A builder of humanoid robots and light collaborative arms needs a joint actuator module for elbows and wrists. It bolts between two links, turns one against the other and contains its own drive electronics. The arm's cables run through the middle of the joint and must not rub on anything that turns fast. After switch-on the arm must know its pose without moving.

The links exist. The fixed link centres the unit in a 70 mm recess, which also limits its width, and holds it with four M3 screws on a 64 mm circle; its face may be pocketed 4 mm deep between them. The driven link takes eight M3 screws on a 44 mm circle, in four pairs with 30° between holes. The two link faces lie 11 mm apart. The harness brings 48 V and CAN to the unit's side in an XT30 (2+2) plug. Set-up is by USB.

The maker builds drives in a mid-sized shop with machining, sheet metal and printing. Its suppliers cast, mould, forge, grind, coat, assemble boards and sell catalogue parts.

| Target or limit | Value |
|---|---|
| Volume | 2,000 a year |
| Length | 72 mm at most |
| Mass | 850 g at most |
| Torque | 9.6 N m rated at 20 rpm, 34 N m peak |
| Peak speed | 40 rpm |
| Payload | 3.3 kg at 0.29 m |
| Tilting moment | 50 N m |
| Backlash | under 1 arcminute |
| Output angle | absolute, in steps of 0.01° or finer |
| Range | a full turn each way or more |
| Cable passage | 9 mm, clear |
| Supply | 48 V, 100 W lasting |
| Surroundings | indoors, −10 to 50 °C |
| Cost | €400 for parts and assembly |

The designer's answer:

**What the arm asks of a 70 mm cylinder**

The payload needs 3.3 × 9.81 × 0.29 = 9.4 N m, just inside the rated 9.6. The peak of 34 N m sizes the gear and the screwed joints. The 50 N m tilting moment sizes the output bearing. The cable passage makes every large rotating part a ring, and the 72 mm length makes those rings share space.

**Choosing the train**

| Choice | Taken | Weighed against it | Why the other loses |
|---|---|---|---|
| Gear | strain wave, hat type | planetary stages | backlash of several arcminutes is usual, and a hollow sun in each stage costs diameter |
| Ratio | 101 | 51 | 34 / (51 × 0.7) = 0.95 N m at the motor, over its 0.7 peak |
| Ratio | 101 | 81 | works, but copper loss rises by a factor of (101/81)² = 1.55 |
| Motor | frameless, round the axis | housed motor alongside | breaks out of the 70 mm body |
| Output angle | second encoder beside the first | encoder at the front | needs wires past the gear |
| Housing | turned from bar | die casting | a €25,000 die adds about €6 each over two years, and every seat must still be bored |

The flexspline has 200 teeth and stands still. The circular spline has 202 and drives the output, so the ratio is 202/2 = 101. We buy the gear as a matched component set and build our housing round it, which costs less than a complete gearbox and saves its second housing.

**Torque and speed along the line**

| Link in the chain | Needed | Available |
|---|---|---|
| Motor, lasting | 9.6 / (101 × 0.7) = 0.14 N m | 0.25 N m |
| Motor, peak | 34 / (101 × 0.7) = 0.48 N m | 0.7 N m |
| Gear | 9.6 and 34 N m | 10 and 36 N m |
| Output bearing, tilting | 50 N m | 74 N m |
| Fixed link's four M3 | 34 N m | 4 × 3.9 kN × 0.15 × 32 mm = 75 N m |

The 70 % gear efficiency is an assumption, and seal drag comes on top. The screw figure assumes class 12.9 screws tightened to 2 N m. At 40 rpm the motor runs at 4,040 rpm. If its 3.4 A is a peak value, the back voltage is 0.25/3.4/1.5 × √3 × 423 = 36 V, which leaves room under 48 V.

**Stacking 64 mm**

From the rear come the cover, drive board, encoder board, magnet rings, motor, gear and output bearing. The flexspline's flange is clamped between housing and bearing outer ring. Its thin tube runs forward inside the crossed roller bearing, so gear and bearing share length.

The fixed link lies on the bearing's outer ring, 11 mm behind the output face. Four M3 × 25 screws clamp bearing, flexspline flange and housing together and reach 8.5 mm into the housing. The link's own four screws use the threads between them.

**Carrying a fast shaft round a slow tube**

A tube fixed to the output runs through the motor shaft. Its 10.8 mm bore carries the cables, and its 13 mm outside clears the shaft's 13.7 mm bore by 0.35 mm all round.

The shaft's rear bearing, a 6703, sits in the encoder seat. The front one, a 6702, sits in the wave generator's cam and runs on the tube. The bearings' centres are 28.4 mm apart, with the middle of the cam's lobes 4 mm ahead of the front one's. A front bearing in the partition plate would leave the cam further overhung.

Gear thrust is at most about 2 × 34/0.0356 × 0.07 × tan 30° = 77 N, either way. The rear bearing takes it between shoulders, a retaining ring and a nut. The front bearing slides on the tube under a 25 N wave washer.

**Two angles from one board**

Two magnet rings lie one inside the other, the outer on the motor shaft and the inner on the output tube. One board reads both. The motor ring's carrier is also the rear bearing's nut, which saves a part. A shim sets the output ring's gap to 0.4 mm; the motor ring runs at 0.7 mm.

**Pieces, materials and processes**

| Piece | Material | Process | What settles it |
|---|---|---|---|
| Motor housing | 7075-T6 | turn, mill, black anodise | coaxial seats, loaded M3 threads |
| Output flange | 7075-T6 | turn, mill, black anodise | 265 MPa under the screw heads |
| Output tube | 7075-T6 | turn, anodise | expands with the flange it is pressed into |
| Rotor hub | 7075-T6 | turn | hoop stress of the press fit |
| Motor shaft | 42CrMo4 | turn, mill, harden, grind | seal track at 4.2 m/s |
| Partition plate | 6061-T6 | turn | light load |
| Encoder seat | 6061-T6 | turn, mill | bearing seat and board posts in one piece |
| Rear cover | 6061-T6 | turn, mill, black anodise | conducts the transistors' heat |
| Ring carriers | 6061-T6 | turn, mill | light load, fine threads |
| Boards | FR4 | etch, place, reflow | six layers for the drive, four for the encoders |

At 2,000 a year, bar work needs no dies, and the closest seats can be cut in one chucking. Most pieces therefore step in diameter so that a tool reaches those seats from one side. Gear set, output bearing, motor, ball bearings, seals, magnet rings and connectors are bought.

**Keeping grease in and heat out**

The partition plate carries a shaft seal between gear and motor. O-rings close both sides of the flexspline's flange and of the circular spline. A lip seal closes the output bearing, and an O-ring on the tube closes the front bearing's sliding seat.

Six transistors face the cover and reach a raised pad on it through a thermal pad, squeezed from 1.5 to 1.1 mm.

**Wires that never cross the joint**

All electronics stay on the fixed side, so the unit has no internal stop. Six phase leads and two thermistor leads pass a notch in housing and seat, run along the wall and end in one latching plug. A flat cable joins the boards. The drive board's edge carries the power and USB sockets into a 25 × 7.8 mm side window. Lasting current is 100/48 = 2.1 A; the fuse is 7 A and the socket bears 15 A.

**Assembly and service**

1. Bond the stator into the housing, leads first. Add plate, flexspline and output bearing, tighten the four long screws, then fit the circular spline.
2. Press the shaft into the cam, add the front bearing and turn the group in from the toothed end.
3. From the rear, fit hub, rotor, encoder seat with bearing, and motor ring carrier.
4. Pass the tube, already pressed into its flange, through the shaft and screw the flange down.
5. Choose the shim and fit the output ring carrier, encoder board, drive board and cover.

Four cover screws open the unit to the drive board. The motor plug is mated outside the housing, so once its four standoffs are removed the board comes out with its leads attached.

**Check against the brief**

| Target | Verdict |
|---|---|
| Link interfaces | hole circles and 11 mm face distance met; our four screw heads stand 3 mm proud, inside the 4 mm pockets allowed; entry into the 70 mm recess not secured, as the housing's general tolerance of ±0.3 mm lets it reach 70.3 mm: its drawing needs an upper limit that suits the recess |
| Length 72 mm | 64 mm without the brake; whether one fits in the 8 mm left is to be checked |
| Mass 850 g | estimated at under 800 g without the brake; to be weighed with it |
| 9.6 N m at 20 rpm | torque met through the chain; lasting heat to be tested |
| 34 N m peak | met on ratings; the gear is the limit at 36 N m |
| 40 rpm | to be tested under load |
| 3.3 kg at 0.29 m | met for the load alone, 9.4 N m; only 0.2 N m is left for the link's own weight, so the buyer must give its mass and centre of gravity for the full sum, and long holding is to be tested |
| Tilting 50 N m | met for tilting alone, 74 N m at the bearing |
| Backlash | to be tested |
| Output angle | steps met, 360°/2¹⁸ = 0.0014°; absolute within one turn, so the robot must store the turn count that tells how far its cables are twisted, which the buyer has yet to confirm; accuracy to be tested |
| Range | met, no internal stop |
| Cable passage 9 mm | met, 10.8 mm |
| 48 V, 100 W | rated output is 20 W and estimated loss 18 W; to be tested |
| −10 to 50 °C | to be tested |
| €400 | not costed, so parts and assembly must be priced before release; bar work, the component gear set, the shared encoder board and the nut that carries a ring serve it |

Two dangers we don't accept:

- The model has no brake, so with power off the gear can be driven back and the arm can sink: this need is missed. Before release the motor shaft needs a power-off brake that holds payload and link, within the brief's length, mass and cost. Still to be worked out are its place, its supply from the drive board and its torque, which is 9.4 / 101 = 0.093 N m for the payload with friction left out, and the link's share on top.
- At 50 °C, the 22 K of warming estimated below brings the housing to 72 °C, and bare metal that hot can burn at a brief touch. The rear cover therefore carries a yellow hot-surface label, 16 mm square; before release the manual needs the same warning. The label lies in a recess 0.3 mm deep, so it adds no length.

Weak spots not yet settled:

- The window is open, so dust and water can enter. We must ask the buyer whether indoor use brings either.
- Rated torque lasts only with the unit bolted to an aluminium link. We estimate 18 W × 1.2 K/W = 22 K of warming. The brief doesn't name the links' material: if it isn't aluminium, the warming must be worked out afresh.
- The flange's web is 1.0 mm thick over the cam's nose, and its counterbores leave 0.35 mm of wall to the rim, and 0.15 mm at the edge break. A trial flange must show that these survive machining and handling.
- The encoder chips' cases and pins must be confirmed before boards are ordered.

design.py (build123d, millimetres) builds the pieces and their assembly, and ends with product, the parts list, where each made piece names the folder of its shop programs. Its other words: bodies: what moves as one, the first standing still; joins: how the copies of a body hold; joints: a tree, each at 0 in the pose drawn; flexible: thin and springy; couples: gears, screws, belts and cables; cables: drawn only; order: each copy with the way it comes from, and how far; show: about six seconds of the product at work; stands: false if it is held, hung or bolted down; mounted: what a wall, door or bench holds; part_of: the larger machine; yearly: how many are made in a year; spec: the ratings, loads, sizes and flows of such a product; drives: what moves each axis; tools: tool points with their payload; unit: two parts of one bought reducer or screw; tolerances: datums, sizes and fits that matter, by piece. Part 1 of 2:

FILE: design.py
"""Hollow strain wave joint actuator, 70 mm class: frameless motor, hat type gear, two encoders and the servo drive in one housing."""

import math

from build123d import *


# Names that end in _Z are stations on the axis, from the rear face toward the output.
BODY_D = 70
EDGE = 0.2  # break on edges and at seams
LEAD = 0.3  # lead-in of pilots and seats
PILOT_PLAY = 0.02  # off the spigot
BOND = 0.04  # play of a bonded seat
PRESS = 0.05  # interference of a press fit
RING_BOND, RING_SLIDE, RING_PRESS = 0.02, 0.01, 0.01  # play of a thin bearing ring that is bonded and of one that slides; interference of one that is pressed
FINE_PITCH = 0.5  # of the threads on shaft and tube

# Fasteners: pitch, head diameter, head height, key
CAP_M3 = (0.5, 5.5, 3, 2.5)  # ISO 4762, class 12.9, tightened to 2 N m
BUTTON_M25 = (0.45, 4.7, 1.4, 1.5)  # ISO 7380
SUNK_M25 = (0.45, 5.6, 1.55, 1.5)  # ISO 10642
M3, M3_CLEAR = 3, 3.4
M25, M25_CLEAR = 2.5, 2.9
GEAR_SCREW_L, FLANGE_SCREW_L, SMALL_SCREW_L = 25, 12, 5
SET_SCREW_L, SET_SCREW_KEY = 3, 1.5  # ISO 4026, M3
DOWEL_D, DOWEL_L, DOWEL_WALL, DOWEL_TAPER, DOWEL_SLOT, DOWEL_CLEAR = 2, 10, 0.4, 0.45, 0.24, 2.3  # spring pin ISO 8752
STANDOFF_L, STANDOFF_STUD, STANDOFF_AF, STANDOFF_THREAD = 5, 6, 5, 3.5

# Outside
HOUSING_L = 36.5
BAND_T = 2.4  # flexspline flange
RING_W = 14.1  # outer ring of the output bearing
INNER_PROUD = 1  # inner ring, ahead of the shoulder
SPLINE_D, SPLINE_T = 50, 4
FLANGE_D, FLANGE_T = 50.5, 6
BORE = 10.8
FIXED_PCD, OUTPUT_PCD = 64, 44
GEAR_SCREW_ANGLES = [45 + 90 * k for k in range(4)]
FIXED_HOLE_ANGLES = [90 * k for k in range(4)]
FLANGE_SCREW_ANGLES = [90 * k for k in range(4)]
OUTPUT_HOLE_ANGLES = [a for a in range(0, 360, 30) if a not in FLANGE_SCREW_ANGLES]
FLANGE_CBORE_D, FLANGE_CBORE_DEPTH = 5.8, 3.6
PORT_TURN = 13  # the window, from the top
WINDOW_W, WINDOW_Z, WINDOW_H = 25, 2, 7.8
WINDOW_R = 1  # round corners
RING_Z = HOUSING_L + BAND_T
SHOULDER_Z = RING_Z + RING_W
SPLINE_Z = SHOULDER_Z + INNER_PROUD
FLANGE_Z = SPLINE_Z + SPLINE_T
LENGTH = FLANGE_Z + FLANGE_T

# Strain wave gear, size 14: a matched set with its ground hollow cam, ordered with the bore, pilots and O-ring grooves drawn
FLEX_TEETH, SPLINE_TEETH = 200, 202
RATIO = SPLINE_TEETH / (SPLINE_TEETH - FLEX_TEETH)
PITCH_D, MESH_GAP = 35.6, 0.1
FLEX_PILOT_D, FLEX_WALL, DIAPHRAGM_T, FLEX_KNEE = 48, 0.25, 0.45, 1
FLEX_FREE_BORE, FLEX_BORE = 33.9, 34.3  # round at the diaphragm, and across the lobes at the teeth: the wave generator enters from the toothed end only
SPIGOT_D, SPIGOT_L, REAR_SPIGOT_BORE, FLEX_LIP = 38, 1.8, 36.4, 1
WAVE = 0.35  # the cam's diameters lie this much over and under the bearing's bore
FLEX_BEARING_BORE, FLEX_BEARING_W, FLEX_RACE_T, FLEX_BALL, FLEX_BALLS, CAM_PRESS = 25.07, 6.3, 0.85, 3.2, 23, 0.03
CAM_MAJOR, CAM_MINOR = FLEX_BEARING_BORE + WAVE, FLEX_BEARING_BORE - WAVE
FLEX_END_Z = FLANGE_Z + SPIGOT_L
CAM_Z = FLEX_END_Z - 0.7 - FLEX_BEARING_W
CAM_HUB_D, CAM_HUB_L, CAM_LEAD, CAM_SCREW_AT, CAM_SCREW_ANGLES = 27, 9.5, 0.4, 3, [90, 270]
CAM_HUB_Z = CAM_Z - CAM_HUB_L
CLIP_Z, CLIP_LAND_D, CLIP_LAND = CAM_Z + FLEX_BEARING_W, 24.6, 2

# Crossed roller bearing
ROLLER_D, ROLLER_L, ROLLER_PCD, ROLLERS = 4, 3.8, 54, 40
RACE_GAP, INNER_SETBACK, RACE_AT = 0.9, 0.5, 5.3
OUTER_RING_BORE = ROLLER_PCD + RACE_GAP
LIP_SEAL_D, LIP_SEAL_W = 57, 3.7
RING_THREAD = 8

# O-rings: bore, cord; squeezed by a fifth
PLATE_ORING, BAND_ORING, SPLINE_ORING, TUBE_ORING = (51, 1), (57, 0.8), (38.6, 0.6), (13, 1)
GROOVE_DEEP, GROOVE_WIDE = 0.8, 1.35  # in cords

# Frameless motor 50 x 8, ordered without Hall board; the two parallel branches of each phase have a lead each, out of the side
STATOR_D, STACK, STATOR_BORE, AIR_GAP, STATOR_Z = 50, 8, 35, 0.6, 23.5
STATOR_BOND = 0.05  # with H7, the bonded seat that the motor's maker asks for
SLOTS, POLES, TOOTH_TIP, SLOT_MOUTH = 18, 20, 1.2, 1.2
COIL_END, COIL_BORE, COIL_D, COIL_EDGE, COIL_GAP, COIL_GAP_DEPTH = 4, 37.6, 46.8, 1.2, 0.83, 3
ROTOR_BORE, ROTOR_L, MAGNET_T = 26, 12, 2.1
ROTOR_Z = STATOR_Z - (ROTOR_L - STACK) / 2
THERMISTOR_D, THERMISTOR_L, THERMISTOR_ANGLE = 0.8, 1.6, 340

# Ball bearings and shaft seal: bore, outside, width
BEARING_6703, BEARING_6702, SHAFT_SEAL = (17, 23, 4), (15, 21, 4), (20, 26, 4)
REAR_BEARING_Z, TUBE_BEARING_Z = 21.4, 1.5
REAR_BEARING_END = REAR_BEARING_Z + BEARING_6703[2]
REAR_JOURNAL_D = BEARING_6703[0] - RING_SLIDE
CAM_BORE, CAM_MOUTH = BEARING_6702[1] - RING_PRESS, BEARING_6702[1] + 0.2  # one ground bore takes the shaft and the front bearing
SNAP_T, SNAP_B, SNAP_GAP, SNAP_GROOVE, SNAP_SLOT, SNAP_PLAY, SNAP_LAND = 0.53, 1.65, 2, 23.6, 0.7, 0.07, 0.8  # spiral retaining ring, light duty, for a 23 bore
SNAP_END = REAR_BEARING_END + SNAP_T + SNAP_PLAY
SMALL_JOURNAL_D, SMALL_ABUTMENT_D = BEARING_6702[0] - RING_SLIDE, 19.4  # the abutment bears on the outer ring only
WARM_SLIDE = 0.025  # play of the front bearing's inner ring, which still slides when the aluminium tube is warm
FRONT_JOURNAL_D = BEARING_6702[0] - WARM_SLIDE
WASHER_OD, WASHER_ID, WASHER_T, WASHER_H = 18.6, 15.3, 0.25, 1  # 1.9 high when free; it lies on the tube, and pushes the front bearing's sliding inner ring
CLIP_T, CLIP_GROOVE, CLIP_SLOT, CLIP_LUG, CLIP_B, CLIP_HOLE, CLIP_WIDE, CLIP_GAP = 1.2, 23.9, 1.3, 4.4, 3, 2, 4, 4.2  # DIN 471, 25 x 1.2; the land ahead of it is smaller, to pass the cam's bearing

# Housing, with its window toward +y
REAR_BORE, HOUSING_STEP_Z, SEAT_PILOT_D = 66, 17.2, 48.8
PLATE_D, PLATE_DEPTH = 53, 3
POCKET_R, POCKET_W, POCKET_ARC, POCKET_DEPTH = 30.7, 5.4, 22, 10
HOUSING_THREAD, SEAT_THREAD, DOWEL_DEPTH = 9.5, 5, 7
LEAD_WAY_ANGLE, LEAD_WAY_W, LEAD_WAY_R, LEAD_WAY_OUT, LEAD_WAY_DEPTH = 348, 12, 3.5, 32.5, 5.5
CHANNEL_OUT = 26.2  # the leads ride in this channel as the stator goes in
LEAD_WAY_END = HOUSING_STEP_Z + LEAD_WAY_DEPTH
BOLT_ANGLES = sorted(a - PORT_TURN for a in GEAR_SCREW_ANGLES + FIXED_HOLE_ANGLES)
POCKET_ANGLES = [a + 180 / len(BOLT_ANGLES) for a in BOLT_ANGLES]

# Partition plate
PLATE_Z = HOUSING_L - PLATE_DEPTH
PLATE_RIM = PLATE_DEPTH - 0.05  # the flexspline seats on the housing alone
PLATE_WEB, PLATE_HOLLOW, PLATE_CONE, PLATE_HOLE, PLATE_L = 1.4, 3, 1.8, 22, 7.9
BOSS_D = 31  # round the shaft seal, and behind the rear bearing

DRIVE_Z, DRIVE_T, DRIVE_D, DRIVE_HOLE = 7.7, 1.6, 62, 20.4
TONGUE_W, PORT_Y = 24.4, 32.4
DRIVE_SHIFT, DRIVE_PLAY = 2.5, 0.4  # it goes in this far off centre, then slides into the window
DRIVE_FLAT_X, DRIVE_NOTCH_W, DRIVE_NOTCH_Y, BOARD_CORNER, BOARD_HOLE = 28.5, 20, -24, 1, 2.7
ENCODER_Z, ENCODER_T, ENCODER_D, ENCODER_HOLE = 11.7, 1, 47.6, 15.8
EAR_W, RIBBON_EAR_W = 7, 12
POST_PCD, POST_D = 55, 6
POST_ANGLES = [45, 135, 215, 325]
ENCODER_ANGLES = [9, 104, 246]  # the screws' heads stand clear of the chips on the drive board's back

# Encoder rings, each with a track of 32 pole pairs and one of 31
READER_H, MAGNET_RING_T = 0.9, 1
OUTPUT_GAP, MOTOR_GAP = 0.4, 0.7  # a shim sets the first within 0.05; the second, over poles of 2 mm, stays within 0.3 as made
OUTPUT_RING_Z, MOTOR_RING_Z = (ENCODER_Z + ENCODER_T + READER_H + gap for gap in (OUTPUT_GAP, MOTOR_GAP))
OUTPUT_RING_D, MOTOR_RING_BORE, MOTOR_RING_D = 28.6, 29.6, 44
OUTPUT_TRACK_R, MOTOR_TRACK_R = 11.3, 18.4
CARRIER_T, CARRIER_GAP, CARRIER_LIP = 0.8, 0.4, 0.6
CARRIER_Z, MOTOR_CARRIER_Z = OUTPUT_RING_Z + MAGNET_RING_T, MOTOR_RING_Z + MAGNET_RING_T
SLEEVE_Z, SLEEVE_THREAD, KEY_SLOT_W, KEY_SLOT_DEPTH = 1.8, 7, 2, 1  # the output ring's carrier is screwed home against the tube's end, with 1.5 N m
SHIM_BORE, SHIM_D, SHIM_T = 11, 12.2, 0.4  # between the two; chosen from 0.1 to 0.7
INNER_ABUTMENT_D = 18.8  # the motor ring's carrier is the rear bearing's nut, tightened to 2 N m; it bears on the inner ring only
KEY_HOLE_D, KEY_HOLE_PCD, KEY_HOLE_ANGLES = 2.5, 24, [90, 270]

# Encoder seat
SEAT_Z = DRIVE_Z + DRIVE_T
SEAT_D, SEAT_FLANGE_T, SEAT_SPIGOT_L = 64, 1.6, 1.3
SEAT_ROOM_D, SEAT_FLOOR_Z, SEAT_HOLE = 46.6, 17.5, 21.4
SEAT_NOSE_D, SEAT_NOSE_Z, SEAT_END_Z = 25.2, ROTOR_Z - 0.6, SNAP_END + SNAP_LAND  # reaches into the rotor
SEAT_PCD, SEAT_SCREW_ANGLES, DOWEL_ANGLE = 57, [75, 175, 292], 195
SEAT_NOTCH_IN = 25.5

# Motor shaft and rotor hub
SHAFT_Z = CARRIER_Z + CARRIER_T + CARRIER_GAP
SHAFT_BORE, HUB_SEAT_D, COLLAR_D, COLLAR_T = 13.7, 18.4, 23, 1.1
NUT_D, NUT_THREAD, NUT_RELIEF_D, NUT_RELIEF_W = 16, 2.5, 15.3, 1.3  # M16 x 0.5
CAM_SEAT_D, FLATS_AF, FLAT_W = CAM_BORE + 0.02, 20.4, 3.2  # pressed into the cam, whose two set screws bear on the flats
KNURL_L, BEARING_RELIEF = 4, 1
HUB_Z = SEAT_END_Z + 0.5
HUB_D, HUB_COLLAR_D, HUB_COLLAR_T = ROTOR_BORE - 0.06, 28, 1  # the hub swells by 0.03 as it is pressed on
HUB_L = ROTOR_Z + ROTOR_L + HUB_COLLAR_T - HUB_Z

# Output flange, with the tube pressed into its back
FLANGE_PILOT_L, FLANGE_HUB_D, FLANGE_HUB_L, FLANGE_RELIEF_D, FLANGE_RELIEF_DEPTH, FLANGE_LIP = 2, 20, 3.2, 36.4, 4.3, 1
NOSE_WAY_W, NOSE_WAY_DEPTH = 3, 5
NOSE_WAY_D = FLANGE_HUB_D + NOSE_WAY_W
TUBE_D, TUBE_THREAD_Z, TUBE_THREAD = 13, 9.8, 7.5  # M13 x 0.5
TUBE_END_D, TUBE_Z, TUBE_END_Z = 12.4, 5.8, LENGTH - FLANGE_LIP
PLUG_Z = FLANGE_Z - FLANGE_HUB_L
WASHER_Z = PLUG_Z - WASHER_H
FRONT_BEARING_Z = WASHER_Z - BEARING_6702[2]
TUBE_ORING_Z = FRONT_BEARING_Z + BEARING_6702[2] / 2  # closes the sealed bearing's sliding seat against the gear's oil
TUBE_GROOVE_D, TUBE_GROOVE_W = BEARING_6702[0] - 2 * GROOVE_DEEP * TUBE_ORING[1], GROOVE_WIDE * TUBE_ORING[1]

# Rear cover
COVER_T = DRIVE_Z - STANDOFF_L
COVER_PLAY, COVER_HOLE, COVER_FLOOR, COVER_BOSS_D, COVER_SINK = 0.1, 11, 1, 23, 0.3  # the boss stands clear of the bus capacitors
COVER_RELIEF_W, COVER_RELIEF_Y, COVER_RELIEF_R, COVER_RELIEF_T = 27, 18, 3.5, 1.8
LABEL_W, LABEL_T, LABEL_R, LABEL_Y, LABEL_SINK, LABEL_PLAY = 16, 0.2, 2, -20.5, 0.3, 0.2  # hot-surface label, let into the rear face

# On the drive board, which lies face down: its x is the housing's -x
POWER_X, POWER_W, POWER_H, POWER_DEEP = -4.9, 14.1, 5, 9.5  # XT30PW (2+2)
POWER_PINS, POWER_PIN_D, POWER_PIN_Y = (-0.75, 4.25), 1.6, -11.3
BUS_PIN_X, BUS_PIN_D, BUS_PIN_Y = -4.85, 0.6, (-10.3, -12.3)
POWER_LEGS, POWER_LEG_D, POWER_LEG_Y = (-5.5, 5.5), 0.8, -4
PIN_PLAY = 0.3
USB_X, USB_W, USB_H, USB_DEEP, USB_SHELL = 7.6, 7.5, 2.45, 5, 0.3  # USB micro-B, mouth 6.9 x 1.85
USB_Y = PORT_Y + 0.7  # it overhangs the board, so that a plug's 10.6 x 8.5 overmould clears the housing
MOTOR_SOCKET_X, MOTOR_SOCKET_Y, MOTOR_SOCKET_W, MOTOR_SOCKET_DEEP, SOCKET_H = -2, -21, 20, 7.6, 2  # Pico-Lock 2.0, eight ways
PLUG_WAYS, PLUG_W, PLUG_H, PLUG_IN, PLUG_OUT, PLUG_PITCH, PLUG_BARB = 8, 17, 1.4, 4.5, 2.5, 2, 0.35
RIBBON_X, RIBBON_SOCKET_W, RIBBON_SOCKET_DEEP, RIBBON_W, RIBBON_T = 27, 7.1, 5.6, 4.5, 0.3  # eight ways at 0.5
FET_W, FET_H, FET_X, FET_Y = 3.3, 1, (-25.3, -20.5), (5.5, -1.5, -8.5)
PAD_T, PAD_SQUEEZE, PAD_MARGIN, PAD_R = 1.5, 0.4, 0.3, 1
PAD_W, PAD_L = FET_X[1] - FET_X[0] + FET_W + 2 * PAD_MARGIN, FET_Y[0] - FET_Y[2] + FET_W + 2 * PAD_MARGIN
PAD_X, PAD_Y = -sum(FET_X) / 2, FET_Y[1]
HEAT_BOSS_Z = DRIVE_Z - FET_H - PAD_T + PAD_SQUEEZE

UP, DOWN = (Align.CENTER, Align.CENTER, Align.MIN), (Align.CENTER, Align.CENTER, Align.MAX)


def polar(pcd, angles):
    return [(pcd / 2 * math.cos(math.radians(a)), pcd / 2 * math.sin(math.radians(a))) for a in angles]


def chamfered(corners):
    """The points (diameter, z) of a closed half section, whose corners may carry a chamfer as a third number."""
    points = []
    for before, (d, z, *size), after in zip(corners[-1:] + corners, corners, corners[1:] + corners[:1]):
        if not size:
            points.append((d, z))
            continue
        for other in (before, after):
            dr, dz = (other[0] - d) / 2, other[1] - z
            share = size[0] / math.hypot(dr, dz)
            points.append((d + 2 * dr * share, z + dz * share))
    return points


def half_section(corners):
    with BuildSketch(Plane.XZ) as sketch:
        with BuildLine():
            Polyline([(d / 2, z) for d, z in chamfered(corners)], close=True)
        make_face()
    return sketch.sketch


def ring_section(bore, outside, z0, z1, edge=None):
    return half_section([(d, z, edge) if edge else (d, z) for d, z in ((bore, z0), (outside, z0), (outside, z1), (bore, z1))])


def oring_groove(oring, face, way):
    """Section of the groove in a face at z = face, sunk along way."""
    bore, cord = oring
    return ring_section(bore + cord - GROOVE_WIDE * cord, bore + cord + GROOVE_WIDE * cord, face, face + way * GROOVE_DEEP * cord)


# Half sections of the turned pieces. Each starts at the bore's rear end and runs forward along the outside.

HOUSING_SECTION = [
    (REAR_BORE, 0, LEAD), (BODY_D, 0, EDGE), (BODY_D, HOUSING_L, EDGE),
    (PLATE_D, HOUSING_L, LEAD), (PLATE_D, PLATE_Z),
    (STATOR_D + STATOR_BOND, PLATE_Z, LEAD), (STATOR_D + STATOR_BOND, STATOR_Z),
    (SEAT_PILOT_D, STATOR_Z), (SEAT_PILOT_D, HOUSING_STEP_Z, LEAD), (REAR_BORE, HOUSING_STEP_Z)]

REBATE_D, REBATE_Z = PLATE_D - 2 * GROOVE_WIDE * PLATE_ORING[1], PLATE_DEPTH - GROOVE_DEEP * PLATE_ORING[1]
PLATE_FACE, SEAL_SEAT = PLATE_HOLLOW + PLATE_WEB, PLATE_L - SHAFT_SEAL[2]
PLATE_SECTION = [
    (PLATE_HOLE, PLATE_HOLLOW), (SEAT_PILOT_D - 2 * PLATE_CONE, PLATE_HOLLOW), (SEAT_PILOT_D, PLATE_HOLLOW - PLATE_CONE), (SEAT_PILOT_D, 0),
    (PLATE_D - PILOT_PLAY, 0, LEAD), (PLATE_D - PILOT_PLAY, REBATE_Z), (REBATE_D, REBATE_Z), (REBATE_D, PLATE_RIM),
    (FLEX_PILOT_D - PILOT_PLAY, PLATE_RIM), (FLEX_PILOT_D - PILOT_PLAY, PLATE_FACE, LEAD), (BOSS_D, PLATE_FACE), (BOSS_D, PLATE_L, LEAD),
    (SHAFT_SEAL[1], PLATE_L, 0.5), (SHAFT_SEAL[1], SEAL_SEAT), (PLATE_HOLE, SEAL_SEAT)]

SEAT_FACE = HOUSING_STEP_Z - SEAT_Z
SEAT_BACK = SEAT_FACE - SEAT_FLANGE_T
ENCODER_POST, SEAT_NOSE_AT, SNAP_AT, SEAT_L = (z - SEAT_Z for z in (ENCODER_Z + ENCODER_T, SEAT_NOSE_Z, SNAP_END, SEAT_END_Z))
SEAT_SECTION = [
    (SEAT_HOLE, SEAT_FLOOR_Z - SEAT_Z), (SEAT_ROOM_D, SEAT_FLOOR_Z - SEAT_Z, LEAD), (SEAT_ROOM_D, SEAT_BACK), (SEAT_D, SEAT_BACK), (SEAT_D, SEAT_FACE, EDGE),
    (SEAT_PILOT_D - PILOT_PLAY, SEAT_FACE), (SEAT_PILOT_D - PILOT_PLAY, SEAT_FACE + SEAT_SPIGOT_L, LEAD), (BOSS_D, SEAT_FACE + SEAT_SPIGOT_L),
    (BOSS_D, SEAT_NOSE_AT, LEAD), (SEAT_NOSE_D, SEAT_NOSE_AT), (SEAT_NOSE_D, SEAT_L, EDGE),
    (BEARING_6703[1] + RING_BOND, SEAT_L, LEAD), (BEARING_6703[1] + RING_BOND, REAR_BEARING_Z - SEAT_Z), (SEAT_HOLE, REAR_BEARING_Z - SEAT_Z)]

COVER_SECTION = [
    (COVER_HOLE, 0, EDGE), (REAR_BORE - COVER_PLAY, 0, EDGE), (REAR_BORE - COVER_PLAY, COVER_T, LEAD), (COVER_BOSS_D, COVER_T), (COVER_BOSS_D, HEAT_BOSS_Z),
    (BEARING_6702[1] + RING_BOND, HEAT_BOSS_Z, LEAD), (BEARING_6702[1] + RING_BOND, TUBE_BEARING_Z), (SMALL_ABUTMENT_D, TUBE_BEARING_Z), (SMALL_ABUTMENT_D, COVER_FLOOR), (COVER_HOLE, COVER_FLOOR, EDGE)]

FLANGE_SECTION = [
    (BORE, FLANGE_T - FLANGE_LIP), (BEARING_6702[0], FLANGE_T - FLANGE_LIP), (BEARING_6702[0], -FLANGE_HUB_L, LEAD),
    (FLANGE_HUB_D, -FLANGE_HUB_L, EDGE), (FLANGE_HUB_D, 0), (FLANGE_D, 0, EDGE), (FLANGE_D, FLANGE_T, EDGE), (BORE, FLANGE_T, LEAD)]

PILOT_SECTION = [(FLANGE_HUB_D, 0), (SPIGOT_D + 2 * LEAD, 0), (SPIGOT_D, LEAD), (SPIGOT_D, FLANGE_PILOT_L), (FLANGE_HUB_D, FLANGE_PILOT_L)]

JOURNAL_Z = FRONT_BEARING_Z - BEARING_RELIEF / 2
TUBE_SECTION = [
    (BORE, TUBE_Z, EDGE), (TUBE_END_D, TUBE_Z, EDGE), (TUBE_END_D, TUBE_THREAD_Z), (TUBE_D, TUBE_THREAD_Z + LEAD), (TUBE_D, JOURNAL_Z),
    (FRONT_JOURNAL_D, JOURNAL_Z, LEAD), (FRONT_JOURNAL_D, PLUG_Z), (BEARING_6702[0] + PRESS, PLUG_Z + EDGE), (BEARING_6702[0] + PRESS, TUBE_END_Z, LEAD), (BORE, TUBE_END_Z, EDGE)]

JOURNAL_L, HUB_STOP, COLLAR_AT, FLAT_AT, SHAFT_L = (z - SHAFT_Z for z in (REAR_BEARING_END, HUB_Z + HUB_L, CAM_HUB_Z, CAM_HUB_Z + CAM_SCREW_AT, FRONT_BEARING_Z))
JOURNAL_AT = NUT_THREAD + NUT_RELIEF_W
SHAFT_SECTION = [
    (SHAFT_BORE, 0, EDGE), (NUT_D, 0, LEAD), (NUT_D, JOURNAL_AT), (REAR_JOURNAL_D, JOURNAL_AT, EDGE), (REAR_JOURNAL_D, JOURNAL_L), (HUB_SEAT_D, JOURNAL_L, EDGE), (HUB_SEAT_D, HUB_STOP),
    (SHAFT_SEAL[0], HUB_STOP, LEAD), (SHAFT_SEAL[0], COLLAR_AT - COLLAR_T), (COLLAR_D, COLLAR_AT - COLLAR_T), (COLLAR_D, COLLAR_AT), (CAM_SEAT_D, COLLAR_AT), (CAM_SEAT_D, SHAFT_L, LEAD),
    (SMALL_ABUTMENT_D, SHAFT_L), (SMALL_ABUTMENT_D, SHAFT_L - BEARING_RELIEF), (SHAFT_BORE, SHAFT_L - BEARING_RELIEF, LEAD)]

HUB_SECTION = [
    (HUB_SEAT_D - PRESS, 0, EDGE), (HUB_D, 0, LEAD), (HUB_D, HUB_L - HUB_COLLAR_T), (HUB_COLLAR_D, HUB_L - HUB_COLLAR_T),
    (HUB_COLLAR_D, HUB_L, EDGE), (HUB_SEAT_D - PRESS, HUB_L, LEAD)]

WEB_AT, NUT_END, NUT_L = (z - MOTOR_CARRIER_Z for z in (SHAFT_Z, SHAFT_Z + NUT_THREAD + LEAD, REAR_BEARING_Z))
NUT_PILOT_D = REAR_JOURNAL_D + PILOT_PLAY
MOTOR_CARRIER_SECTION = [
    (NUT_D, WEB_AT), (MOTOR_RING_BORE, WEB_AT), (MOTOR_RING_BORE, 0), (MOTOR_RING_D + BOND, 0), (MOTOR_RING_D + BOND, -CARRIER_LIP, EDGE),
    (MOTOR_RING_D + 2 * CARRIER_T, -CARRIER_LIP), (MOTOR_RING_D + 2 * CARRIER_T, WEB_AT + CARRIER_T, LEAD), (INNER_ABUTMENT_D, WEB_AT + CARRIER_T),
    (INNER_ABUTMENT_D, NUT_L), (NUT_PILOT_D, NUT_L, EDGE), (NUT_PILOT_D, NUT_END), (NUT_D, NUT_END)]

SLEEVE_L, SHIM_AT = CARRIER_Z - SLEEVE_Z, TUBE_Z - SHIM_T - SLEEVE_Z
CARRIER_L = SLEEVE_L + CARRIER_T
OUTPUT_CARRIER_SECTION = [
    (BORE, 0, LEAD), (SMALL_JOURNAL_D, 0, LEAD), (SMALL_JOURNAL_D, SLEEVE_L), (OUTPUT_RING_D, SLEEVE_L), (OUTPUT_RING_D, CARRIER_L),
    (TUBE_D, CARRIER_L), (TUBE_D, CARRIER_L - SLEEVE_THREAD), (TUBE_END_D + PILOT_PLAY, CARRIER_L - SLEEVE_THREAD), (TUBE_END_D + PILOT_PLAY, SHIM_AT), (BORE, SHIM_AT)]


def lead_way(z, inner, outer):
    """The way for the motor leads, between two distances from the axis."""
    with BuildSketch(Plane.XY.offset(z)) as sketch:
        with Locations(Rot(0, 0, LEAD_WAY_ANGLE) * Pos((inner + outer) / 2, 0)):
            RectangleRounded(outer - inner, LEAD_WAY_W, LEAD_WAY_R)
    return sketch.sketch


def make_motor_housing():
    with BuildPart() as housing:
        revolve(half_section(HOUSING_SECTION), Axis.Z)
        with BuildSketch(Plane.XZ):  # window for the sockets
            with Locations((0, WINDOW_Z + WINDOW_H / 2)):
                RectangleRounded(WINDOW_W, WINDOW_H, WINDOW_R)
        extrude(amount=-BODY_D, mode=Mode.SUBTRACT)
        with BuildSketch(Plane.XY.offset(HOUSING_L)):  # pockets between the screws
            for angle in POCKET_ANGLES:
                SlotArc(Edge.make_circle(POCKET_R, start_angle=angle - POCKET_ARC / 2, end_angle=angle + POCKET_ARC / 2), POCKET_W)
        extrude(amount=-POCKET_DEPTH, mode=Mode.SUBTRACT)
        extrude(lead_way(HOUSING_STEP_Z, 0, LEAD_WAY_OUT), LEAD_WAY_DEPTH, mode=Mode.SUBTRACT)
        extrude(lead_way(LEAD_WAY_END, 0, CHANNEL_OUT), HOUSING_L - LEAD_WAY_END, mode=Mode.SUBTRACT)  # on through the stator's shoulder and seat
        with Locations([(x, y, HOUSING_L) for x, y in polar(FIXED_PCD, BOLT_ANGLES)]):  # M3 for the gear screws and the fixed link
            Cylinder(M3 / 2, HOUSING_THREAD + 2 * CAP_M3[0], align=DOWN, mode=Mode.SUBTRACT)
        with Locations([(x, y, HOUSING_STEP_Z) for x, y in polar(SEAT_PCD, SEAT_SCREW_ANGLES)]):
            Cylinder(M25 / 2, SEAT_THREAD + 2 * BUTTON_M25[0], align=UP, mode=Mode.SUBTRACT)
        with Locations([(x, y, HOUSING_STEP_Z) for x, y in polar(SEAT_PCD, [DOWEL_ANGLE])]):
            Cylinder(DOWEL_D / 2, DOWEL_DEPTH + 0.5, align=UP, mode=Mode.SUBTRACT)
    return housing.part


def make_partition_plate():
    with BuildPart() as plate:
        revolve(half_section(PLATE_SECTION), Axis.Z)
    return plate.part


def make_encoder_seat():
    with BuildPart() as seat:
        revolve(half_section(SEAT_SECTION), Axis.Z)
        revolve(ring_section(SEAT_HOLE, SNAP_GROOVE, SNAP_AT - SNAP_SLOT, SNAP_AT), Axis.Z, mode=Mode.SUBTRACT)  # for the bearing's retaining ring
        for angles, top in ((POST_ANGLES, 0), (ENCODER_ANGLES, ENCODER_POST)):  # posts of the two boards, tapped through
            with Locations([(x, y, top) for x, y in polar(POST_PCD, angles)]):
                Cylinder(POST_D / 2, SEAT_BACK - top, align=UP)
                Hole(M25 / 2)
        with Locations(polar(SEAT_PCD, SEAT_SCREW_ANGLES)):
            Hole(M25_CLEAR / 2)
        with Locations(polar(SEAT_PCD, [DOWEL_ANGLE])):
            Hole(DOWEL_CLEAR / 2)
        extrude(lead_way(0, SEAT_NOTCH_IN, SEAT_D), SEAT_FACE, mode=Mode.SUBTRACT)  # open to the rim: the leads are laid in from the side
    return seat.part


def make_rear_cover():
    with BuildPart() as cover:
        revolve(half_section(COVER_SECTION), Axis.Z)
        with BuildSketch(Plane.XY.offset(COVER_T)):  # takes the transistors' heat
            with Locations((PAD_X, PAD_Y)):
                RectangleRounded(PAD_W, PAD_L, PAD_R)
        extrude(amount=HEAT_BOSS_Z - COVER_T)
        with BuildSketch(Plane.XY.offset(COVER_RELIEF_T)):  # relief over the sockets
            with Locations((0, COVER_RELIEF_Y + COVER_RELIEF_W / 2)):
                RectangleRounded(COVER_RELIEF_W, COVER_RELIEF_W, COVER_RELIEF_R)
        extrude(amount=COVER_T, mode=Mode.SUBTRACT)
        with BuildSketch():  # recess for the hot-surface label
            with Locations((0, LABEL_Y)):
                RectangleRounded(LABEL_W + 2 * LABEL_PLAY, LABEL_W + 2 * LABEL_PLAY, LABEL_R)
        extrude(amount=LABEL_SINK, mode=Mode.SUBTRACT)
        with Locations([Location((x, y, 0), (180, 0, 0)) for x, y in polar(POST_PCD, POST_ANGLES)]):
            CounterSinkHole(M25_CLEAR / 2, SUNK_M25[1] / 2 + COVER_SINK, COVER_T, 90)
    return cover.part


def make_output_flange():
    with BuildPart() as flange:
        revolve(half_section(FLANGE_SECTION), Axis.Z)
        revolve(half_section(PILOT_SECTION), Axis.Z, mode=Mode.SUBTRACT)
        revolve(ring_section(FLANGE_HUB_D, FLANGE_RELIEF_D, 0, FLANGE_RELIEF_DEPTH), Axis.Z, mode=Mode.SUBTRACT)  # room for the circlip and the flexspline's rim
        revolve(ring_section(NOSE_WAY_D - NOSE_WAY_W, NOSE_WAY_D + NOSE_WAY_W, 0, NOSE_WAY_DEPTH), Axis.Z, mode=Mode.SUBTRACT)  # and for the cam's nose
        with Locations([(x, y, FLANGE_T) for x, y in polar(OUTPUT_PCD, FLANGE_SCREW_ANGLES)]):
            CounterBoreHole(M3_CLEAR / 2, FLANGE_CBORE_D / 2, FLANGE_CBORE_DEPTH)
        with Locations(polar(OUTPUT_PCD, OUTPUT_HOLE_ANGLES)):  # the driven link's screws pass through to the bearing's inner ring
            Hole(M3_CLEAR / 2)
    return flange.part


def make_output_tube():
    with BuildPart() as tube:
        revolve(half_section(TUBE_SECTION), Axis.Z)
        revolve(ring_section(TUBE_GROOVE_D, FLANGE_HUB_D, TUBE_ORING_Z - TUBE_GROOVE_W / 2, TUBE_ORING_Z + TUBE_GROOVE_W / 2), Axis.Z, mode=Mode.SUBTRACT)
    return tube.part


def make_motor_shaft():
    with BuildPart() as shaft:
        revolve(half_section(SHAFT_SECTION), Axis.Z)
        revolve(ring_section(NUT_RELIEF_D, COLLAR_D, NUT_THREAD, JOURNAL_AT), Axis.Z, mode=Mode.SUBTRACT)  # the thread's relief
        with Locations([Rot(0, 0, angle) * Pos(FLATS_AF / 2, 0, FLAT_AT) for angle in CAM_SCREW_ANGLES]):  # flats for the set screws
            Box(COLLAR_D, COLLAR_D, FLAT_W, align=(Align.MIN, Align.CENTER, Align.CENTER), mode=Mode.SUBTRACT)
    return shaft.part


def make_rotor_hub():
    with BuildPart() as hub:
        revolve(half_section(HUB_SECTION), Axis.Z)
    return hub.part


def make_motor_ring_carrier():
    with BuildPart() as carrier:
        revolve(half_section(MOTOR_CARRIER_SECTION), Axis.Z)
        with Locations(polar(KEY_HOLE_PCD, KEY_HOLE_ANGLES)):  # for the pin key that tightens it
            Hole(KEY_HOLE_D / 2)
    return carrier.part


def make_output_ring_carrier():
    with BuildPart() as carrier:
        revolve(half_section(OUTPUT_CARRIER_SECTION), Axis.Z)
        Box(OUTPUT_RING_D, KEY_SLOT_W, KEY_SLOT_DEPTH, align=UP, mode=Mode.SUBTRACT)  # for the key that turns it
    return carrier.part


def power_socket_pins():
    """(x, y, diameter) of the socket's legs, from the middle of its mouth: supply minus and plus, CAN low and high, two fixing legs."""
    return ([(x, POWER_PIN_Y, POWER_PIN_D) for x in POWER_PINS] + [(BUS_PIN_X, y, BUS_PIN_D) for y in BUS_PIN_Y]
            + [(x, POWER_LEG_Y, POWER_LEG_D) for x in POWER_LEGS])


def drive_board_outline():
    with BuildSketch() as outline:
        Circle(DRIVE_D / 2)
        with Locations((0, DRIVE_SHIFT)):  # passes the rear bore off centre
            Circle((REAR_BORE - DRIVE_PLAY) / 2, mode=Mode.INTERSECT)
        Rectangle(TONGUE_W, PORT_Y, align=(Align.CENTER, Align.MIN))
        with Locations((DRIVE_FLAT_X, 0)):  # the flat cable turns round this edge
            Rectangle(DRIVE_D, DRIVE_D, align=(Align.MIN, Align.CENTER), mode=Mode.SUBTRACT)
        with Locations((MOTOR_SOCKET_X, DRIVE_NOTCH_Y)):  # motor leads
            Rectangle(DRIVE_NOTCH_W, DRIVE_NOTCH_W, align=(Align.CENTER, Align.MAX), mode=Mode.SUBTRACT)
        fillet([v for v in outline.vertices() if abs(v.X) < TONGUE_W / 2 + 1 and v.Y < PORT_Y - 1], BOARD_CORNER)
        Circle(DRIVE_HOLE / 2, mode=Mode.SUBTRACT)
    return outline.sketch


def make_drive_board():
    with BuildPart() as board:
        extrude(drive_board_outline(), DRIVE_T, dir=(0, 0, 1))
        with Locations(polar(POST_PCD, POST_ANGLES)):
            Hole(BOARD_HOLE / 2)
        for x, y, d in power_socket_pins():
            with Locations((POWER_X + x, PORT_Y + y)):
                Hole((d + PIN_PLAY) / 2)
    return board.part


def encoder_board_outline():
    with BuildSketch() as outline:
        Circle(ENCODER_D / 2)
        for angle in ENCODER_ANGLES:
            with Locations(Rot(0, 0, angle) * Pos(POST_PCD / 2 - EAR_W / 2, 0)):
                SlotCenterToCenter(EAR_W, EAR_W)
        with Locations((-DRIVE_FLAT_X, 0)):
            Rectangle(RIBBON_EAR_W, RIBBON_EAR_W, align=(Align.MIN, Align.CENTER))
        fillet([v for v in outline.vertices() if abs(math.hypot(v.X, v.Y) - ENCODER_D / 2) < 0.01 or v.X < 0.01 - DRIVE_FLAT_X], BOARD_CORNER)
        Circle(ENCODER_HOLE / 2, mode=Mode.SUBTRACT)
    return outline.sketch


def make_encoder_board():
    with BuildPart() as board:
        extrude(encoder_board_outline(), ENCODER_T, dir=(0, 0, 1))
        with Locations(polar(POST_PCD, ENCODER_ANGLES)):
            Hole(BOARD_HOLE / 2)
    return board.part


# Bought: the gear set. Its teeth are drawn as bands at the pitch circle, and the flexspline as the cone that its lobes sweep

def make_flexspline():
    lobes, band, end = (z - HOUSING_L for z in (CAM_Z, SPLINE_Z, FLEX_END_Z))
    lip = OUTER_RING_BORE - PILOT_PLAY  # centres the output bearing
    with BuildPart() as flexspline:
        revolve(half_section([
            (FLEX_FREE_BORE, BAND_T - DIAPHRAGM_T, FLEX_KNEE), (FLEX_PILOT_D, BAND_T - DIAPHRAGM_T), (FLEX_PILOT_D, 0, EDGE), (BODY_D, 0, EDGE), (BODY_D, BAND_T, EDGE),
            (lip, BAND_T), (lip, BAND_T + FLEX_LIP, LEAD), (lip - 2 * FLEX_LIP, BAND_T + FLEX_LIP), (lip - 2 * FLEX_LIP, BAND_T),
            (FLEX_FREE_BORE + 2 * FLEX_WALL, BAND_T, FLEX_KNEE - FLEX_WALL), (FLEX_BORE + 2 * FLEX_WALL, lobes), (PITCH_D - MESH_GAP, band), (PITCH_D - MESH_GAP, end),
            (FLEX_BORE, end), (FLEX_BORE, lobes)]), Axis.Z)
        with Locations(polar(FIXED_PCD, GEAR_SCREW_ANGLES + FIXED_HOLE_ANGLES)):
            Hole(M3_CLEAR / 2)
    return flexspline.part


def make_circular_spline():
    end, spigot = SPLINE_T + SPIGOT_L, SPIGOT_D - PILOT_PLAY  # one spigot enters the inner ring, the other the flange
    with BuildPart() as spline:
        revolve(half_section([(PITCH_D, 0), (REAR_SPIGOT_BORE, -LEAD), (REAR_SPIGOT_BORE, -SPIGOT_L), (spigot, -SPIGOT_L, LEAD), (spigot, 0), (SPLINE_D, 0, LEAD),
                              (SPLINE_D, SPLINE_T, EDGE), (spigot, SPLINE_T), (spigot, end, LEAD), (PITCH_D, end)]), Axis.Z)
        for face, way in ((0, 1), (SPLINE_T, -1)):
            revolve(oring_groove(SPLINE_ORING, face, way), Axis.Z, mode=Mode.SUBTRACT)
        with Locations(polar(OUTPUT_PCD, FLANGE_SCREW_ANGLES + OUTPUT_HOLE_ANGLES)):
            Hole(M3_CLEAR / 2)
    return spline.part


def set_screw_places(r):
    """On the cam's hub, with z outward."""
    return [Rot(0, 0, angle) * Pos(r, 0, CAM_SCREW_AT) * Rot(0, 90, 0) for angle in CAM_SCREW_ANGLES]


def make_cam():
    """The gear's maker grinds lobes and bore in one holding, and matches them to the splines."""
    clip, seat = CLIP_Z - CAM_HUB_Z, WASHER_Z - CAM_HUB_Z
    end = clip + CLIP_SLOT + CLIP_LAND
    with BuildPart() as cam:
        with BuildSketch(Plane.XY.offset(CAM_HUB_L)):
            Ellipse(CAM_MAJOR / 2, CAM_MINOR / 2)
        extrude(amount=FLEX_BEARING_W)
        revolve(half_section([(CAM_MAJOR, clip - CAM_LEAD), (CAM_HUB_D, clip - CAM_LEAD), (CAM_HUB_D, clip), (CAM_MAJOR - 2 * CAM_LEAD, clip)]), Axis.Z, mode=Mode.SUBTRACT)  # lead-in of the lobes
        revolve(half_section([(0, 0), (CAM_HUB_D, 0, LEAD), (CAM_HUB_D, CAM_HUB_L), (CLIP_GROOVE, CAM_HUB_L), (CLIP_GROOVE, clip + CLIP_SLOT), (CLIP_LAND_D, clip + CLIP_SLOT),
                              (CLIP_LAND_D, end, LEAD), (0, end)]), Axis.Z)
        revolve(half_section([(0, 0), (CAM_BORE + 2 * LEAD, 0), (CAM_BORE, LEAD), (CAM_BORE, seat), (CAM_MOUTH, seat + LEAD), (CAM_MOUTH, end - LEAD), (CAM_MOUTH + 2 * LEAD, end), (0, end)]),
                Axis.Z, mode=Mode.SUBTRACT)
        with Locations(set_screw_places(0)):
            Cylinder(M3 / 2, CAM_HUB_D, align=UP, mode=Mode.SUBTRACT)
    return cam.part


def make_flexible_bearing():
    a, b = CAM_MAJOR / 2, CAM_MINOR / 2
    high = (FLEX_BORE - CAM_MAJOR - BOND) / 2
    with BuildPart() as bearing:
        for inner, outer, width in ((-CAM_PRESS / 2, FLEX_RACE_T, FLEX_BEARING_W), (high - FLEX_RACE_T, high, FLEX_BEARING_W - 0.4), (high / 2 - 0.5, high / 2 + 0.5, 1.6)):  # races and cage
            with BuildSketch(Plane.XY.offset(FLEX_BEARING_W / 2)):
                Ellipse(a + outer, b + outer)
                Ellipse(a + inner, b + inner, mode=Mode.SUBTRACT)
            extrude(amount=width / 2, both=True)
        turns = [2 * math.pi * (k + 0.5) / FLEX_BALLS for k in range(FLEX_BALLS)]
        with Locations([Location(((a + high / 2) * math.cos(t), (b + high / 2) * math.sin(t), FLEX_BEARING_W / 2), (0, 0, math.degrees(t) + 90)) for t in turns]):
            Sphere(FLEX_BALL / 2)
    return bearing.part


# Bought: the crossed roller bearing. Both rings have their origin on the outer ring's rear face.

def raceway():
    reach = (ROLLER_D + 0.02) / math.sqrt(2)
    return half_section([(ROLLER_PCD - 2 * reach, RACE_AT), (ROLLER_PCD, RACE_AT - reach), (ROLLER_PCD + 2 * reach, RACE_AT), (ROLLER_PCD, RACE_AT + reach)])


def make_output_bearing_outer_ring():
    with BuildPart() as ring:
        revolve(half_section([(OUTER_RING_BORE, 0, EDGE), (BODY_D, 0, LEAD), (BODY_D, RING_W, EDGE), (LIP_SEAL_D, RING_W, EDGE),
                              (LIP_SEAL_D, RING_W - LIP_SEAL_W), (OUTER_RING_BORE, RING_W - LIP_SEAL_W)]), Axis.Z)
        revolve(raceway(), Axis.Z, mode=Mode.SUBTRACT)
        revolve(oring_groove(BAND_ORING, 0, 1), Axis.Z, mode=Mode.SUBTRACT)
        with Locations(polar(FIXED_PCD, GEAR_SCREW_ANGLES + FIXED_HOLE_ANGLES)):  # the fixed link's screws pass through to the housing
            Hole(M3_CLEAR / 2)
    return ring.part


def make_output_bearing_inner_ring():
    outside, face, land = ROLLER_PCD - RACE_GAP, RING_W + INNER_PROUD, RING_W - LIP_SEAL_W - 1
    with BuildPart() as ring:
        revolve(half_section([(SPIGOT_D, INNER_SETBACK, 1), (outside, INNER_SETBACK, FLEX_LIP + LEAD), (outside, land), (SPLINE_D, land), (SPLINE_D, face, LEAD), (SPIGOT_D, face, LEAD)]), Axis.Z)
        revolve(raceway(), Axis.Z, mode=Mode.SUBTRACT)
        with Locations([(x, y, face) for x, y in polar(OUTPUT_PCD, FLANGE_SCREW_ANGLES + OUTPUT_HOLE_ANGLES)]):
            Cylinder(M3 / 2, RING_THREAD, align=DOWN, mode=Mode.SUBTRACT)
    return ring.part


def make_output_bearing_rollers():
    with BuildPart() as rollers:
        revolve(ring_section(ROLLER_PCD - 0.6, ROLLER_PCD + 0.6, RACE_AT - 0.8, RACE_AT + 0.8), Axis.Z)  # spacers
        with Locations([Rot(0, 0, 360 * (k + 0.5) / ROLLERS) * Pos(ROLLER_PCD / 2, 0, RACE_AT) * Rot(0, 45 if k % 2 else -45, 0) for k in range(ROLLERS)]):
            Cylinder(ROLLER_D / 2, ROLLER_L)
    return rollers.part


def lip_seal_section(shaft, outside, width):
    """The back lies at z = width, the lip points to z = 0."""
    heel = outside - 1.6
    return half_section([(heel, 0), (outside, 0, LEAD), (outside, width), (shaft + 0.6, width), (shaft + 0.6, width - 1.2),
                         (shaft - 0.2, 0.9), (shaft + 0.8, 0.4), (shaft + 1.8, width - 1), (heel, width - 1)])


def make_output_seal():
    with BuildPart() as seal:
        revolve(lip_seal_section(SPLINE_D, LIP_SEAL_D, LIP_SEAL_W - 0.1), Axis.Z)
    return seal.part


def make_shaft_seal():
    with BuildPart() as seal:
        revolve(lip_seal_section(*SHAFT_SEAL), Axis.Z)
    return seal.part


def make_oring(bore, cord):
    with BuildPart() as oring:
        Torus((bore + cord) / 2, cord / 2)
    return oring.part


# Bought: the motor. The origin lies on the stack's rear face.

def make_stator_stack():
    with BuildPart() as stack:
        with BuildSketch():
            Circle(STATOR_D / 2)
            Circle(STATOR_BORE / 2, mode=Mode.SUBTRACT)
            with PolarLocations(STATOR_BORE / 2, SLOTS):  # between the teeth
                Rectangle(2 * TOOTH_TIP, SLOT_MOUTH, mode=Mode.SUBTRACT)
        extrude(amount=STACK)
    return stack.part


def make_stator_windings():
    """Both end windings."""
    with BuildPart() as windings:
        for face, top in ((0, -COIL_END), (STACK, STACK + COIL_END)):
            revolve(half_section([(COIL_BORE, face), (COIL_D, face), (COIL_D, top, COIL_EDGE), (COIL_BORE, top, COIL_EDGE)]), Axis.Z)
            with Locations((0, 0, top)), PolarLocations((COIL_BORE + COIL_D) / 4, SLOTS):  # between the coils
                Box(COIL_D - COIL_BORE, COIL_GAP, 2 * COIL_GAP_DEPTH, mode=Mode.SUBTRACT)
    return windings.part


def make_rotor():
    outside = STATOR_BORE / 2 - AIR_GAP
    with BuildPart() as rotor:
        with BuildSketch():
            Circle(outside)
            Circle(ROTOR_BORE / 2, mode=Mode.SUBTRACT)
            with PolarLocations(outside, POLES):  # between the magnets
                Rectangle(2 * MAGNET_T, 0.5, mode=Mode.SUBTRACT)
        extrude(amount=ROTOR_L)
    return rotor.part


def make_thermistor():
    with BuildPart() as bead:
        Cylinder(THERMISTOR_D / 2, THERMISTOR_L, align=UP)
    return bead.part


def make_magnet_ring(bore, outside):
    with BuildPart() as ring:
        revolve(ring_section(bore, outside, 0, MAGNET_RING_T, EDGE), Axis.Z)
    return ring.part


# Bought: standard parts

def make_bearing_inner(bore, outside, width):
    with BuildPart() as ring:
        revolve(ring_section(bore, bore + 0.32 * (outside - bore), 0, width, EDGE), Axis.Z)
    return ring.part


def make_bearing_outer(bore, outside, width):
    """With its balls and seals, which lie behind the faces."""
    lip, land = bore + 0.32 * (outside - bore) + 0.1, outside - 0.3 * (outside - bore)
    with BuildPart() as ring:
        revolve(half_section([(lip, 0.3), (land, 0.3), (land, 0), (outside, 0, EDGE), (outside, width, EDGE), (land, width), (land, width - 0.3), (lip, width - 0.3)]), Axis.Z)
    return ring.part


def make_wave_washer():
    wave, turns = (WASHER_H - WASHER_T) / 2, [math.radians(10 * k) for k in range(36)]
    rims = [Edge.make_spline([(d / 2 * math.cos(t), d / 2 * math.sin(t), wave + wave * math.cos(3 * t)) for t in turns], periodic=True) for d in (WASHER_ID, WASHER_OD)]
    with BuildPart() as washer:
        extrude(Face.make_surface_from_curves(*rims), amount=WASHER_T, dir=(0, 0, 1))
    return washer.part


def make_circlip():
    inner, across = CLIP_GROOVE / 2, (CLIP_GAP + CLIP_WIDE) / 2
    with BuildPart() as clip:
        with BuildSketch() as flat:
            with Locations((0, 0.2 * CLIP_B)):
                Circle(inner + 0.8 * CLIP_B)
            with Locations((-across, -0.6 * inner), (across, -0.6 * inner)):
                Rectangle(CLIP_WIDE, inner + CLIP_LUG, align=(Align.CENTER, Align.MAX))
            Circle(inner + CLIP_LUG, mode=Mode.INTERSECT)
            Circle(inner, mode=Mode.SUBTRACT)
            Rectangle(CLIP_GAP, inner + 2 * CLIP_LUG, align=(Align.CENTER, Align.MAX), mode=Mode.SUBTRACT)
            fillet(flat.vertices(), 0.15 * CLIP_B)
            down = math.sqrt((inner + CLIP_LUG - CLIP_HOLE) ** 2 - across**2)
            with Locations((-across, -down), (across, -down)):
                Circle(CLIP_HOLE / 2, mode=Mode.SUBTRACT)
        extrude(amount=CLIP_T)
    return clip.part


def make_retaining_ring():
    with BuildPart() as ring:
        revolve(ring_section(SNAP_GROOVE - 2 * SNAP_B, SNAP_GROOVE, 0, SNAP_T), Axis.Z)
        Box(SNAP_GAP, SNAP_GROOVE, SNAP_T, align=(Align.CENTER, Align.MAX, Align.MIN), mode=Mode.SUBTRACT)
    return ring.part


def make_shim():
    with BuildPart() as shim:
        revolve(ring_section(SHIM_BORE, SHIM_D, 0, SHIM_T), Axis.Z)
    return shim.part


def make_hot_surface_label():
    with BuildPart() as label:
        with BuildSketch():
            RectangleRounded(LABEL_W, LABEL_W, LABEL_R)
        extrude(amount=LABEL_T)
    return label.part


def screw(d, length, head, key, top, deep):
    """A socket screw under the head's corners (diameter, z)."""
    with BuildPart() as part:
        revolve(half_section([(0, -length), (d, -length, 0.12 * d), *head, (0, top)]), Axis.Z)
        with BuildSketch(Plane.XY.offset(top)):
            RegularPolygon(key / 2, 6, major_radius=False)
        extrude(amount=-deep, mode=Mode.SUBTRACT)
    return part.part


def make_cap_screw(length):
    _, head, high, key = CAP_M3
    return screw(M3, length, [(M3, 0), (head, 0), (head, high, 0.25)], key, high, 0.55 * high)

def make_button_screw():
    _, head, high, key = BUTTON_M25
    return screw(M25, SMALL_SCREW_L, [(M25, 0), (head, 0), (head, 0.2), (head - 0.5, 0.65), (head - 1.4, 1.1), (key + 0.5, high)], key, high, 0.7 * high)


def make_sunk_screw():
    _, head, high, key = SUNK_M25
    return screw(M25, SMALL_SCREW_L, [(M25, -high), (head, 0)], key, 0, 0.7 * high)


def make_set_screw():
    return screw(M3, SET_SCREW_L, [(M3, 0)], SET_SCREW_KEY, 0, 0.4 * SET_SCREW_L)


def make_standoff():
    undercut = 1.5 * BUTTON_M25[0]
    with BuildPart() as standoff:
        with BuildSketch():
            RegularPolygon(STANDOFF_AF / 2, 6, major_radius=False)
        extrude(amount=STANDOFF_L)
        revolve(half_section([(0, -STANDOFF_STUD), (M25, -STANDOFF_STUD, LEAD), (M25, -undercut), (M25 - 0.6, -undercut), (M25 - 0.6, 0), (0, 0)]), Axis.Z)
        with Locations((0, 0, STANDOFF_L)):
            Hole(M25 / 2, STANDOFF_THREAD)
    return standoff.part


def make_dowel():
    with BuildPart() as dowel:
        bore, tip = DOWEL_D - 2 * DOWEL_WALL, DOWEL_D - DOWEL_WALL
        revolve(half_section([(bore, 0), (tip, 0), (DOWEL_D, DOWEL_TAPER), (DOWEL_D, DOWEL_L - DOWEL_TAPER), (tip, DOWEL_L), (bore, DOWEL_L)]), Axis.Z)
        Box(DOWEL_SLOT, DOWEL_D, DOWEL_L, align=(Align.CENTER, Align.MAX, Align.MIN), mode=Mode.SUBTRACT)
    return dowel.part


# Bought: parts on the boards. A socket's origin is on the board under the middle of its mouth, which looks toward +y.

def make_power_socket():
    """XT30PW (2+2), male."""
    mid, wall, hollow = POWER_H / 2, 0.7, 7
    with BuildPart() as socket:
        Box(POWER_W, POWER_DEEP, POWER_H, align=(Align.CENTER, Align.MAX, Align.MIN))
        with BuildSketch(Plane.XZ):
            with Locations((sum(POWER_PINS) / 2, mid)):  # keyed: round at one end, square at the other
                SlotCenterToCenter(POWER_PINS[1] - POWER_PINS[0] + 0.4, POWER_H - 2 * wall)
            with Locations((POWER_PINS[1], mid)):
                Rectangle(4, POWER_H - 2 * wall)
            with Locations((BUS_PIN_X, mid)):
                Rectangle(2.6, POWER_H - 2 * wall)
        extrude(amount=hollow, mode=Mode.SUBTRACT)
        heights = (mid, mid, mid - 0.9, mid + 0.9)
        for (x, y, d), z in zip(power_socket_pins(), heights):  # contacts, which turn down behind the body
            with Locations(Location((x, -1, z), (90, 0, 0))):
                Cylinder(d / 2 + 0.1, -y - 0.8 + d / 2, align=UP)
            with Locations((x, y, z)):
                Cylinder(d / 2, z + DRIVE_T + 0.6, align=DOWN)
        chamfer([e for e in socket.edges().filter_by(GeomType.CIRCLE).filter_by_position(Axis.Y, -1.01, -0.99) if e.radius > BUS_PIN_D], 0.5)
        with Locations([(x, POWER_LEG_Y) for x in POWER_LEGS]):
            Cylinder(POWER_LEG_D / 2, DRIVE_T + 0.6, align=DOWN)
    return socket.part


def make_usb_socket():
    """USB micro-B."""
    w, h, slant = USB_W / 2, USB_H, 0.85
    with BuildPart() as socket:
        with BuildSketch(Plane.XZ) as shell:
            Polygon((-w + slant, 0), (w - slant, 0), (w, slant), (w, h), (-w, h), (-w, slant), align=None)
            fillet(shell.vertices(), 0.5)
        extrude(amount=USB_DEEP)
        extrude(offset(shell.sketch, -USB_SHELL, mode=Mode.PRIVATE), amount=3.5, dir=(0, -1, 0), mode=Mode.SUBTRACT)
        with Locations((0, -0.8, h - 0.9)):  # tongue
            Box(5, 3, 0.6, align=(Align.CENTER, Align.MAX, Align.CENTER))
    return socket.part


def plug_tongue(length, more):
    with BuildSketch(Plane.XZ) as tongue:
        with Locations((0, SOCKET_H / 2)):
            Rectangle(PLUG_W + more, PLUG_H + more)
        with Locations(((PLUG_W + more) / 2, (SOCKET_H + PLUG_H + more) / 2)):  # key
            Rectangle(1.4, 1.2, mode=Mode.SUBTRACT)
    return extrude(tongue.sketch, length, dir=(0, -1, 0), mode=Mode.PRIVATE)


def plug_barbs(more):
    side, catch = PLUG_W / 2, -PLUG_IN / 2
    with BuildSketch(Plane.XY.offset(SOCKET_H / 2 - PLUG_H / 3)) as barbs:
        Polygon((side - 0.2, -PLUG_IN), (side + PLUG_BARB + more, catch - 0.6), (side + PLUG_BARB + more, catch + more), (side - 0.2, catch + more), align=None)
        mirror(about=Plane.YZ)
    return extrude(barbs.sketch, PLUG_H / 2 + more, dir=(0, 0, 1), mode=Mode.PRIVATE)


def make_motor_socket():
    with BuildPart() as socket:
        Box(MOTOR_SOCKET_W, MOTOR_SOCKET_DEEP, SOCKET_H, align=(Align.CENTER, Align.MAX, Align.MIN))
        add([plug_tongue(PLUG_IN, 0.06), plug_barbs(0.03)], mode=Mode.SUBTRACT)
    return socket.part


def make_motor_plug():
    with BuildPart() as plug:
        add([plug_tongue(PLUG_IN, 0), plug_barbs(0)])
        with Locations((0, 0, SOCKET_H / 2)):
            Box(PLUG_W + 1, PLUG_OUT, SOCKET_H - 0.2, align=(Align.CENTER, Align.MIN, Align.CENTER))
    return plug.part


def make_ribbon_socket():
    with BuildPart() as socket:
        Box(RIBBON_SOCKET_W, RIBBON_SOCKET_DEEP, SOCKET_H, align=(Align.CENTER, Align.MAX, Align.MIN))
        with Locations((0, 0, SOCKET_H / 2)):
            Box(RIBBON_W + 0.1, 3, RIBBON_T + 0.1, align=(Align.CENTER, Align.MAX, Align.CENTER), mode=Mode.SUBTRACT)
    return socket.part


def make_transistor():
    with BuildPart() as case:
        Box(FET_W, FET_W, FET_H, align=UP)
    return case.part


def make_thermal_pad():
    with BuildPart() as pad:
        with BuildSketch():
            RectangleRounded(PAD_W, PAD_L, PAD_R)
        extrude(amount=PAD_T)
    return pad.part


AXIS = Location((0, 0, BODY_D / 2), (90, 0, 0))
CASE = AXIS * Rot(0, 0, PORT_TURN)
FLIP = Rot(0, 180, 0)
DRIVE = CASE * Pos(0, 0, SEAT_Z) * FLIP
ON_DRIVE = DRIVE * Pos(0, 0, DRIVE_T)
MOTOR_PORT = ON_DRIVE * Pos(MOTOR_SOCKET_X, MOTOR_SOCKET_Y) * Rot(0, 0, 180)
THERMISTOR_XY = polar(COIL_D - THERMISTOR_D, [THERMISTOR_ANGLE])[0]  # between two coils
THERMISTOR_Z = STATOR_Z - COIL_END + COIL_GAP_DEPTH - THERMISTOR_L


def at(z, frame=AXIS):
    return frame * Pos(0, 0, z)


def around(pcd, angles, z, frame=AXIS):
    return [frame * Pos(x, y, z) for x, y in polar(pcd, angles)]
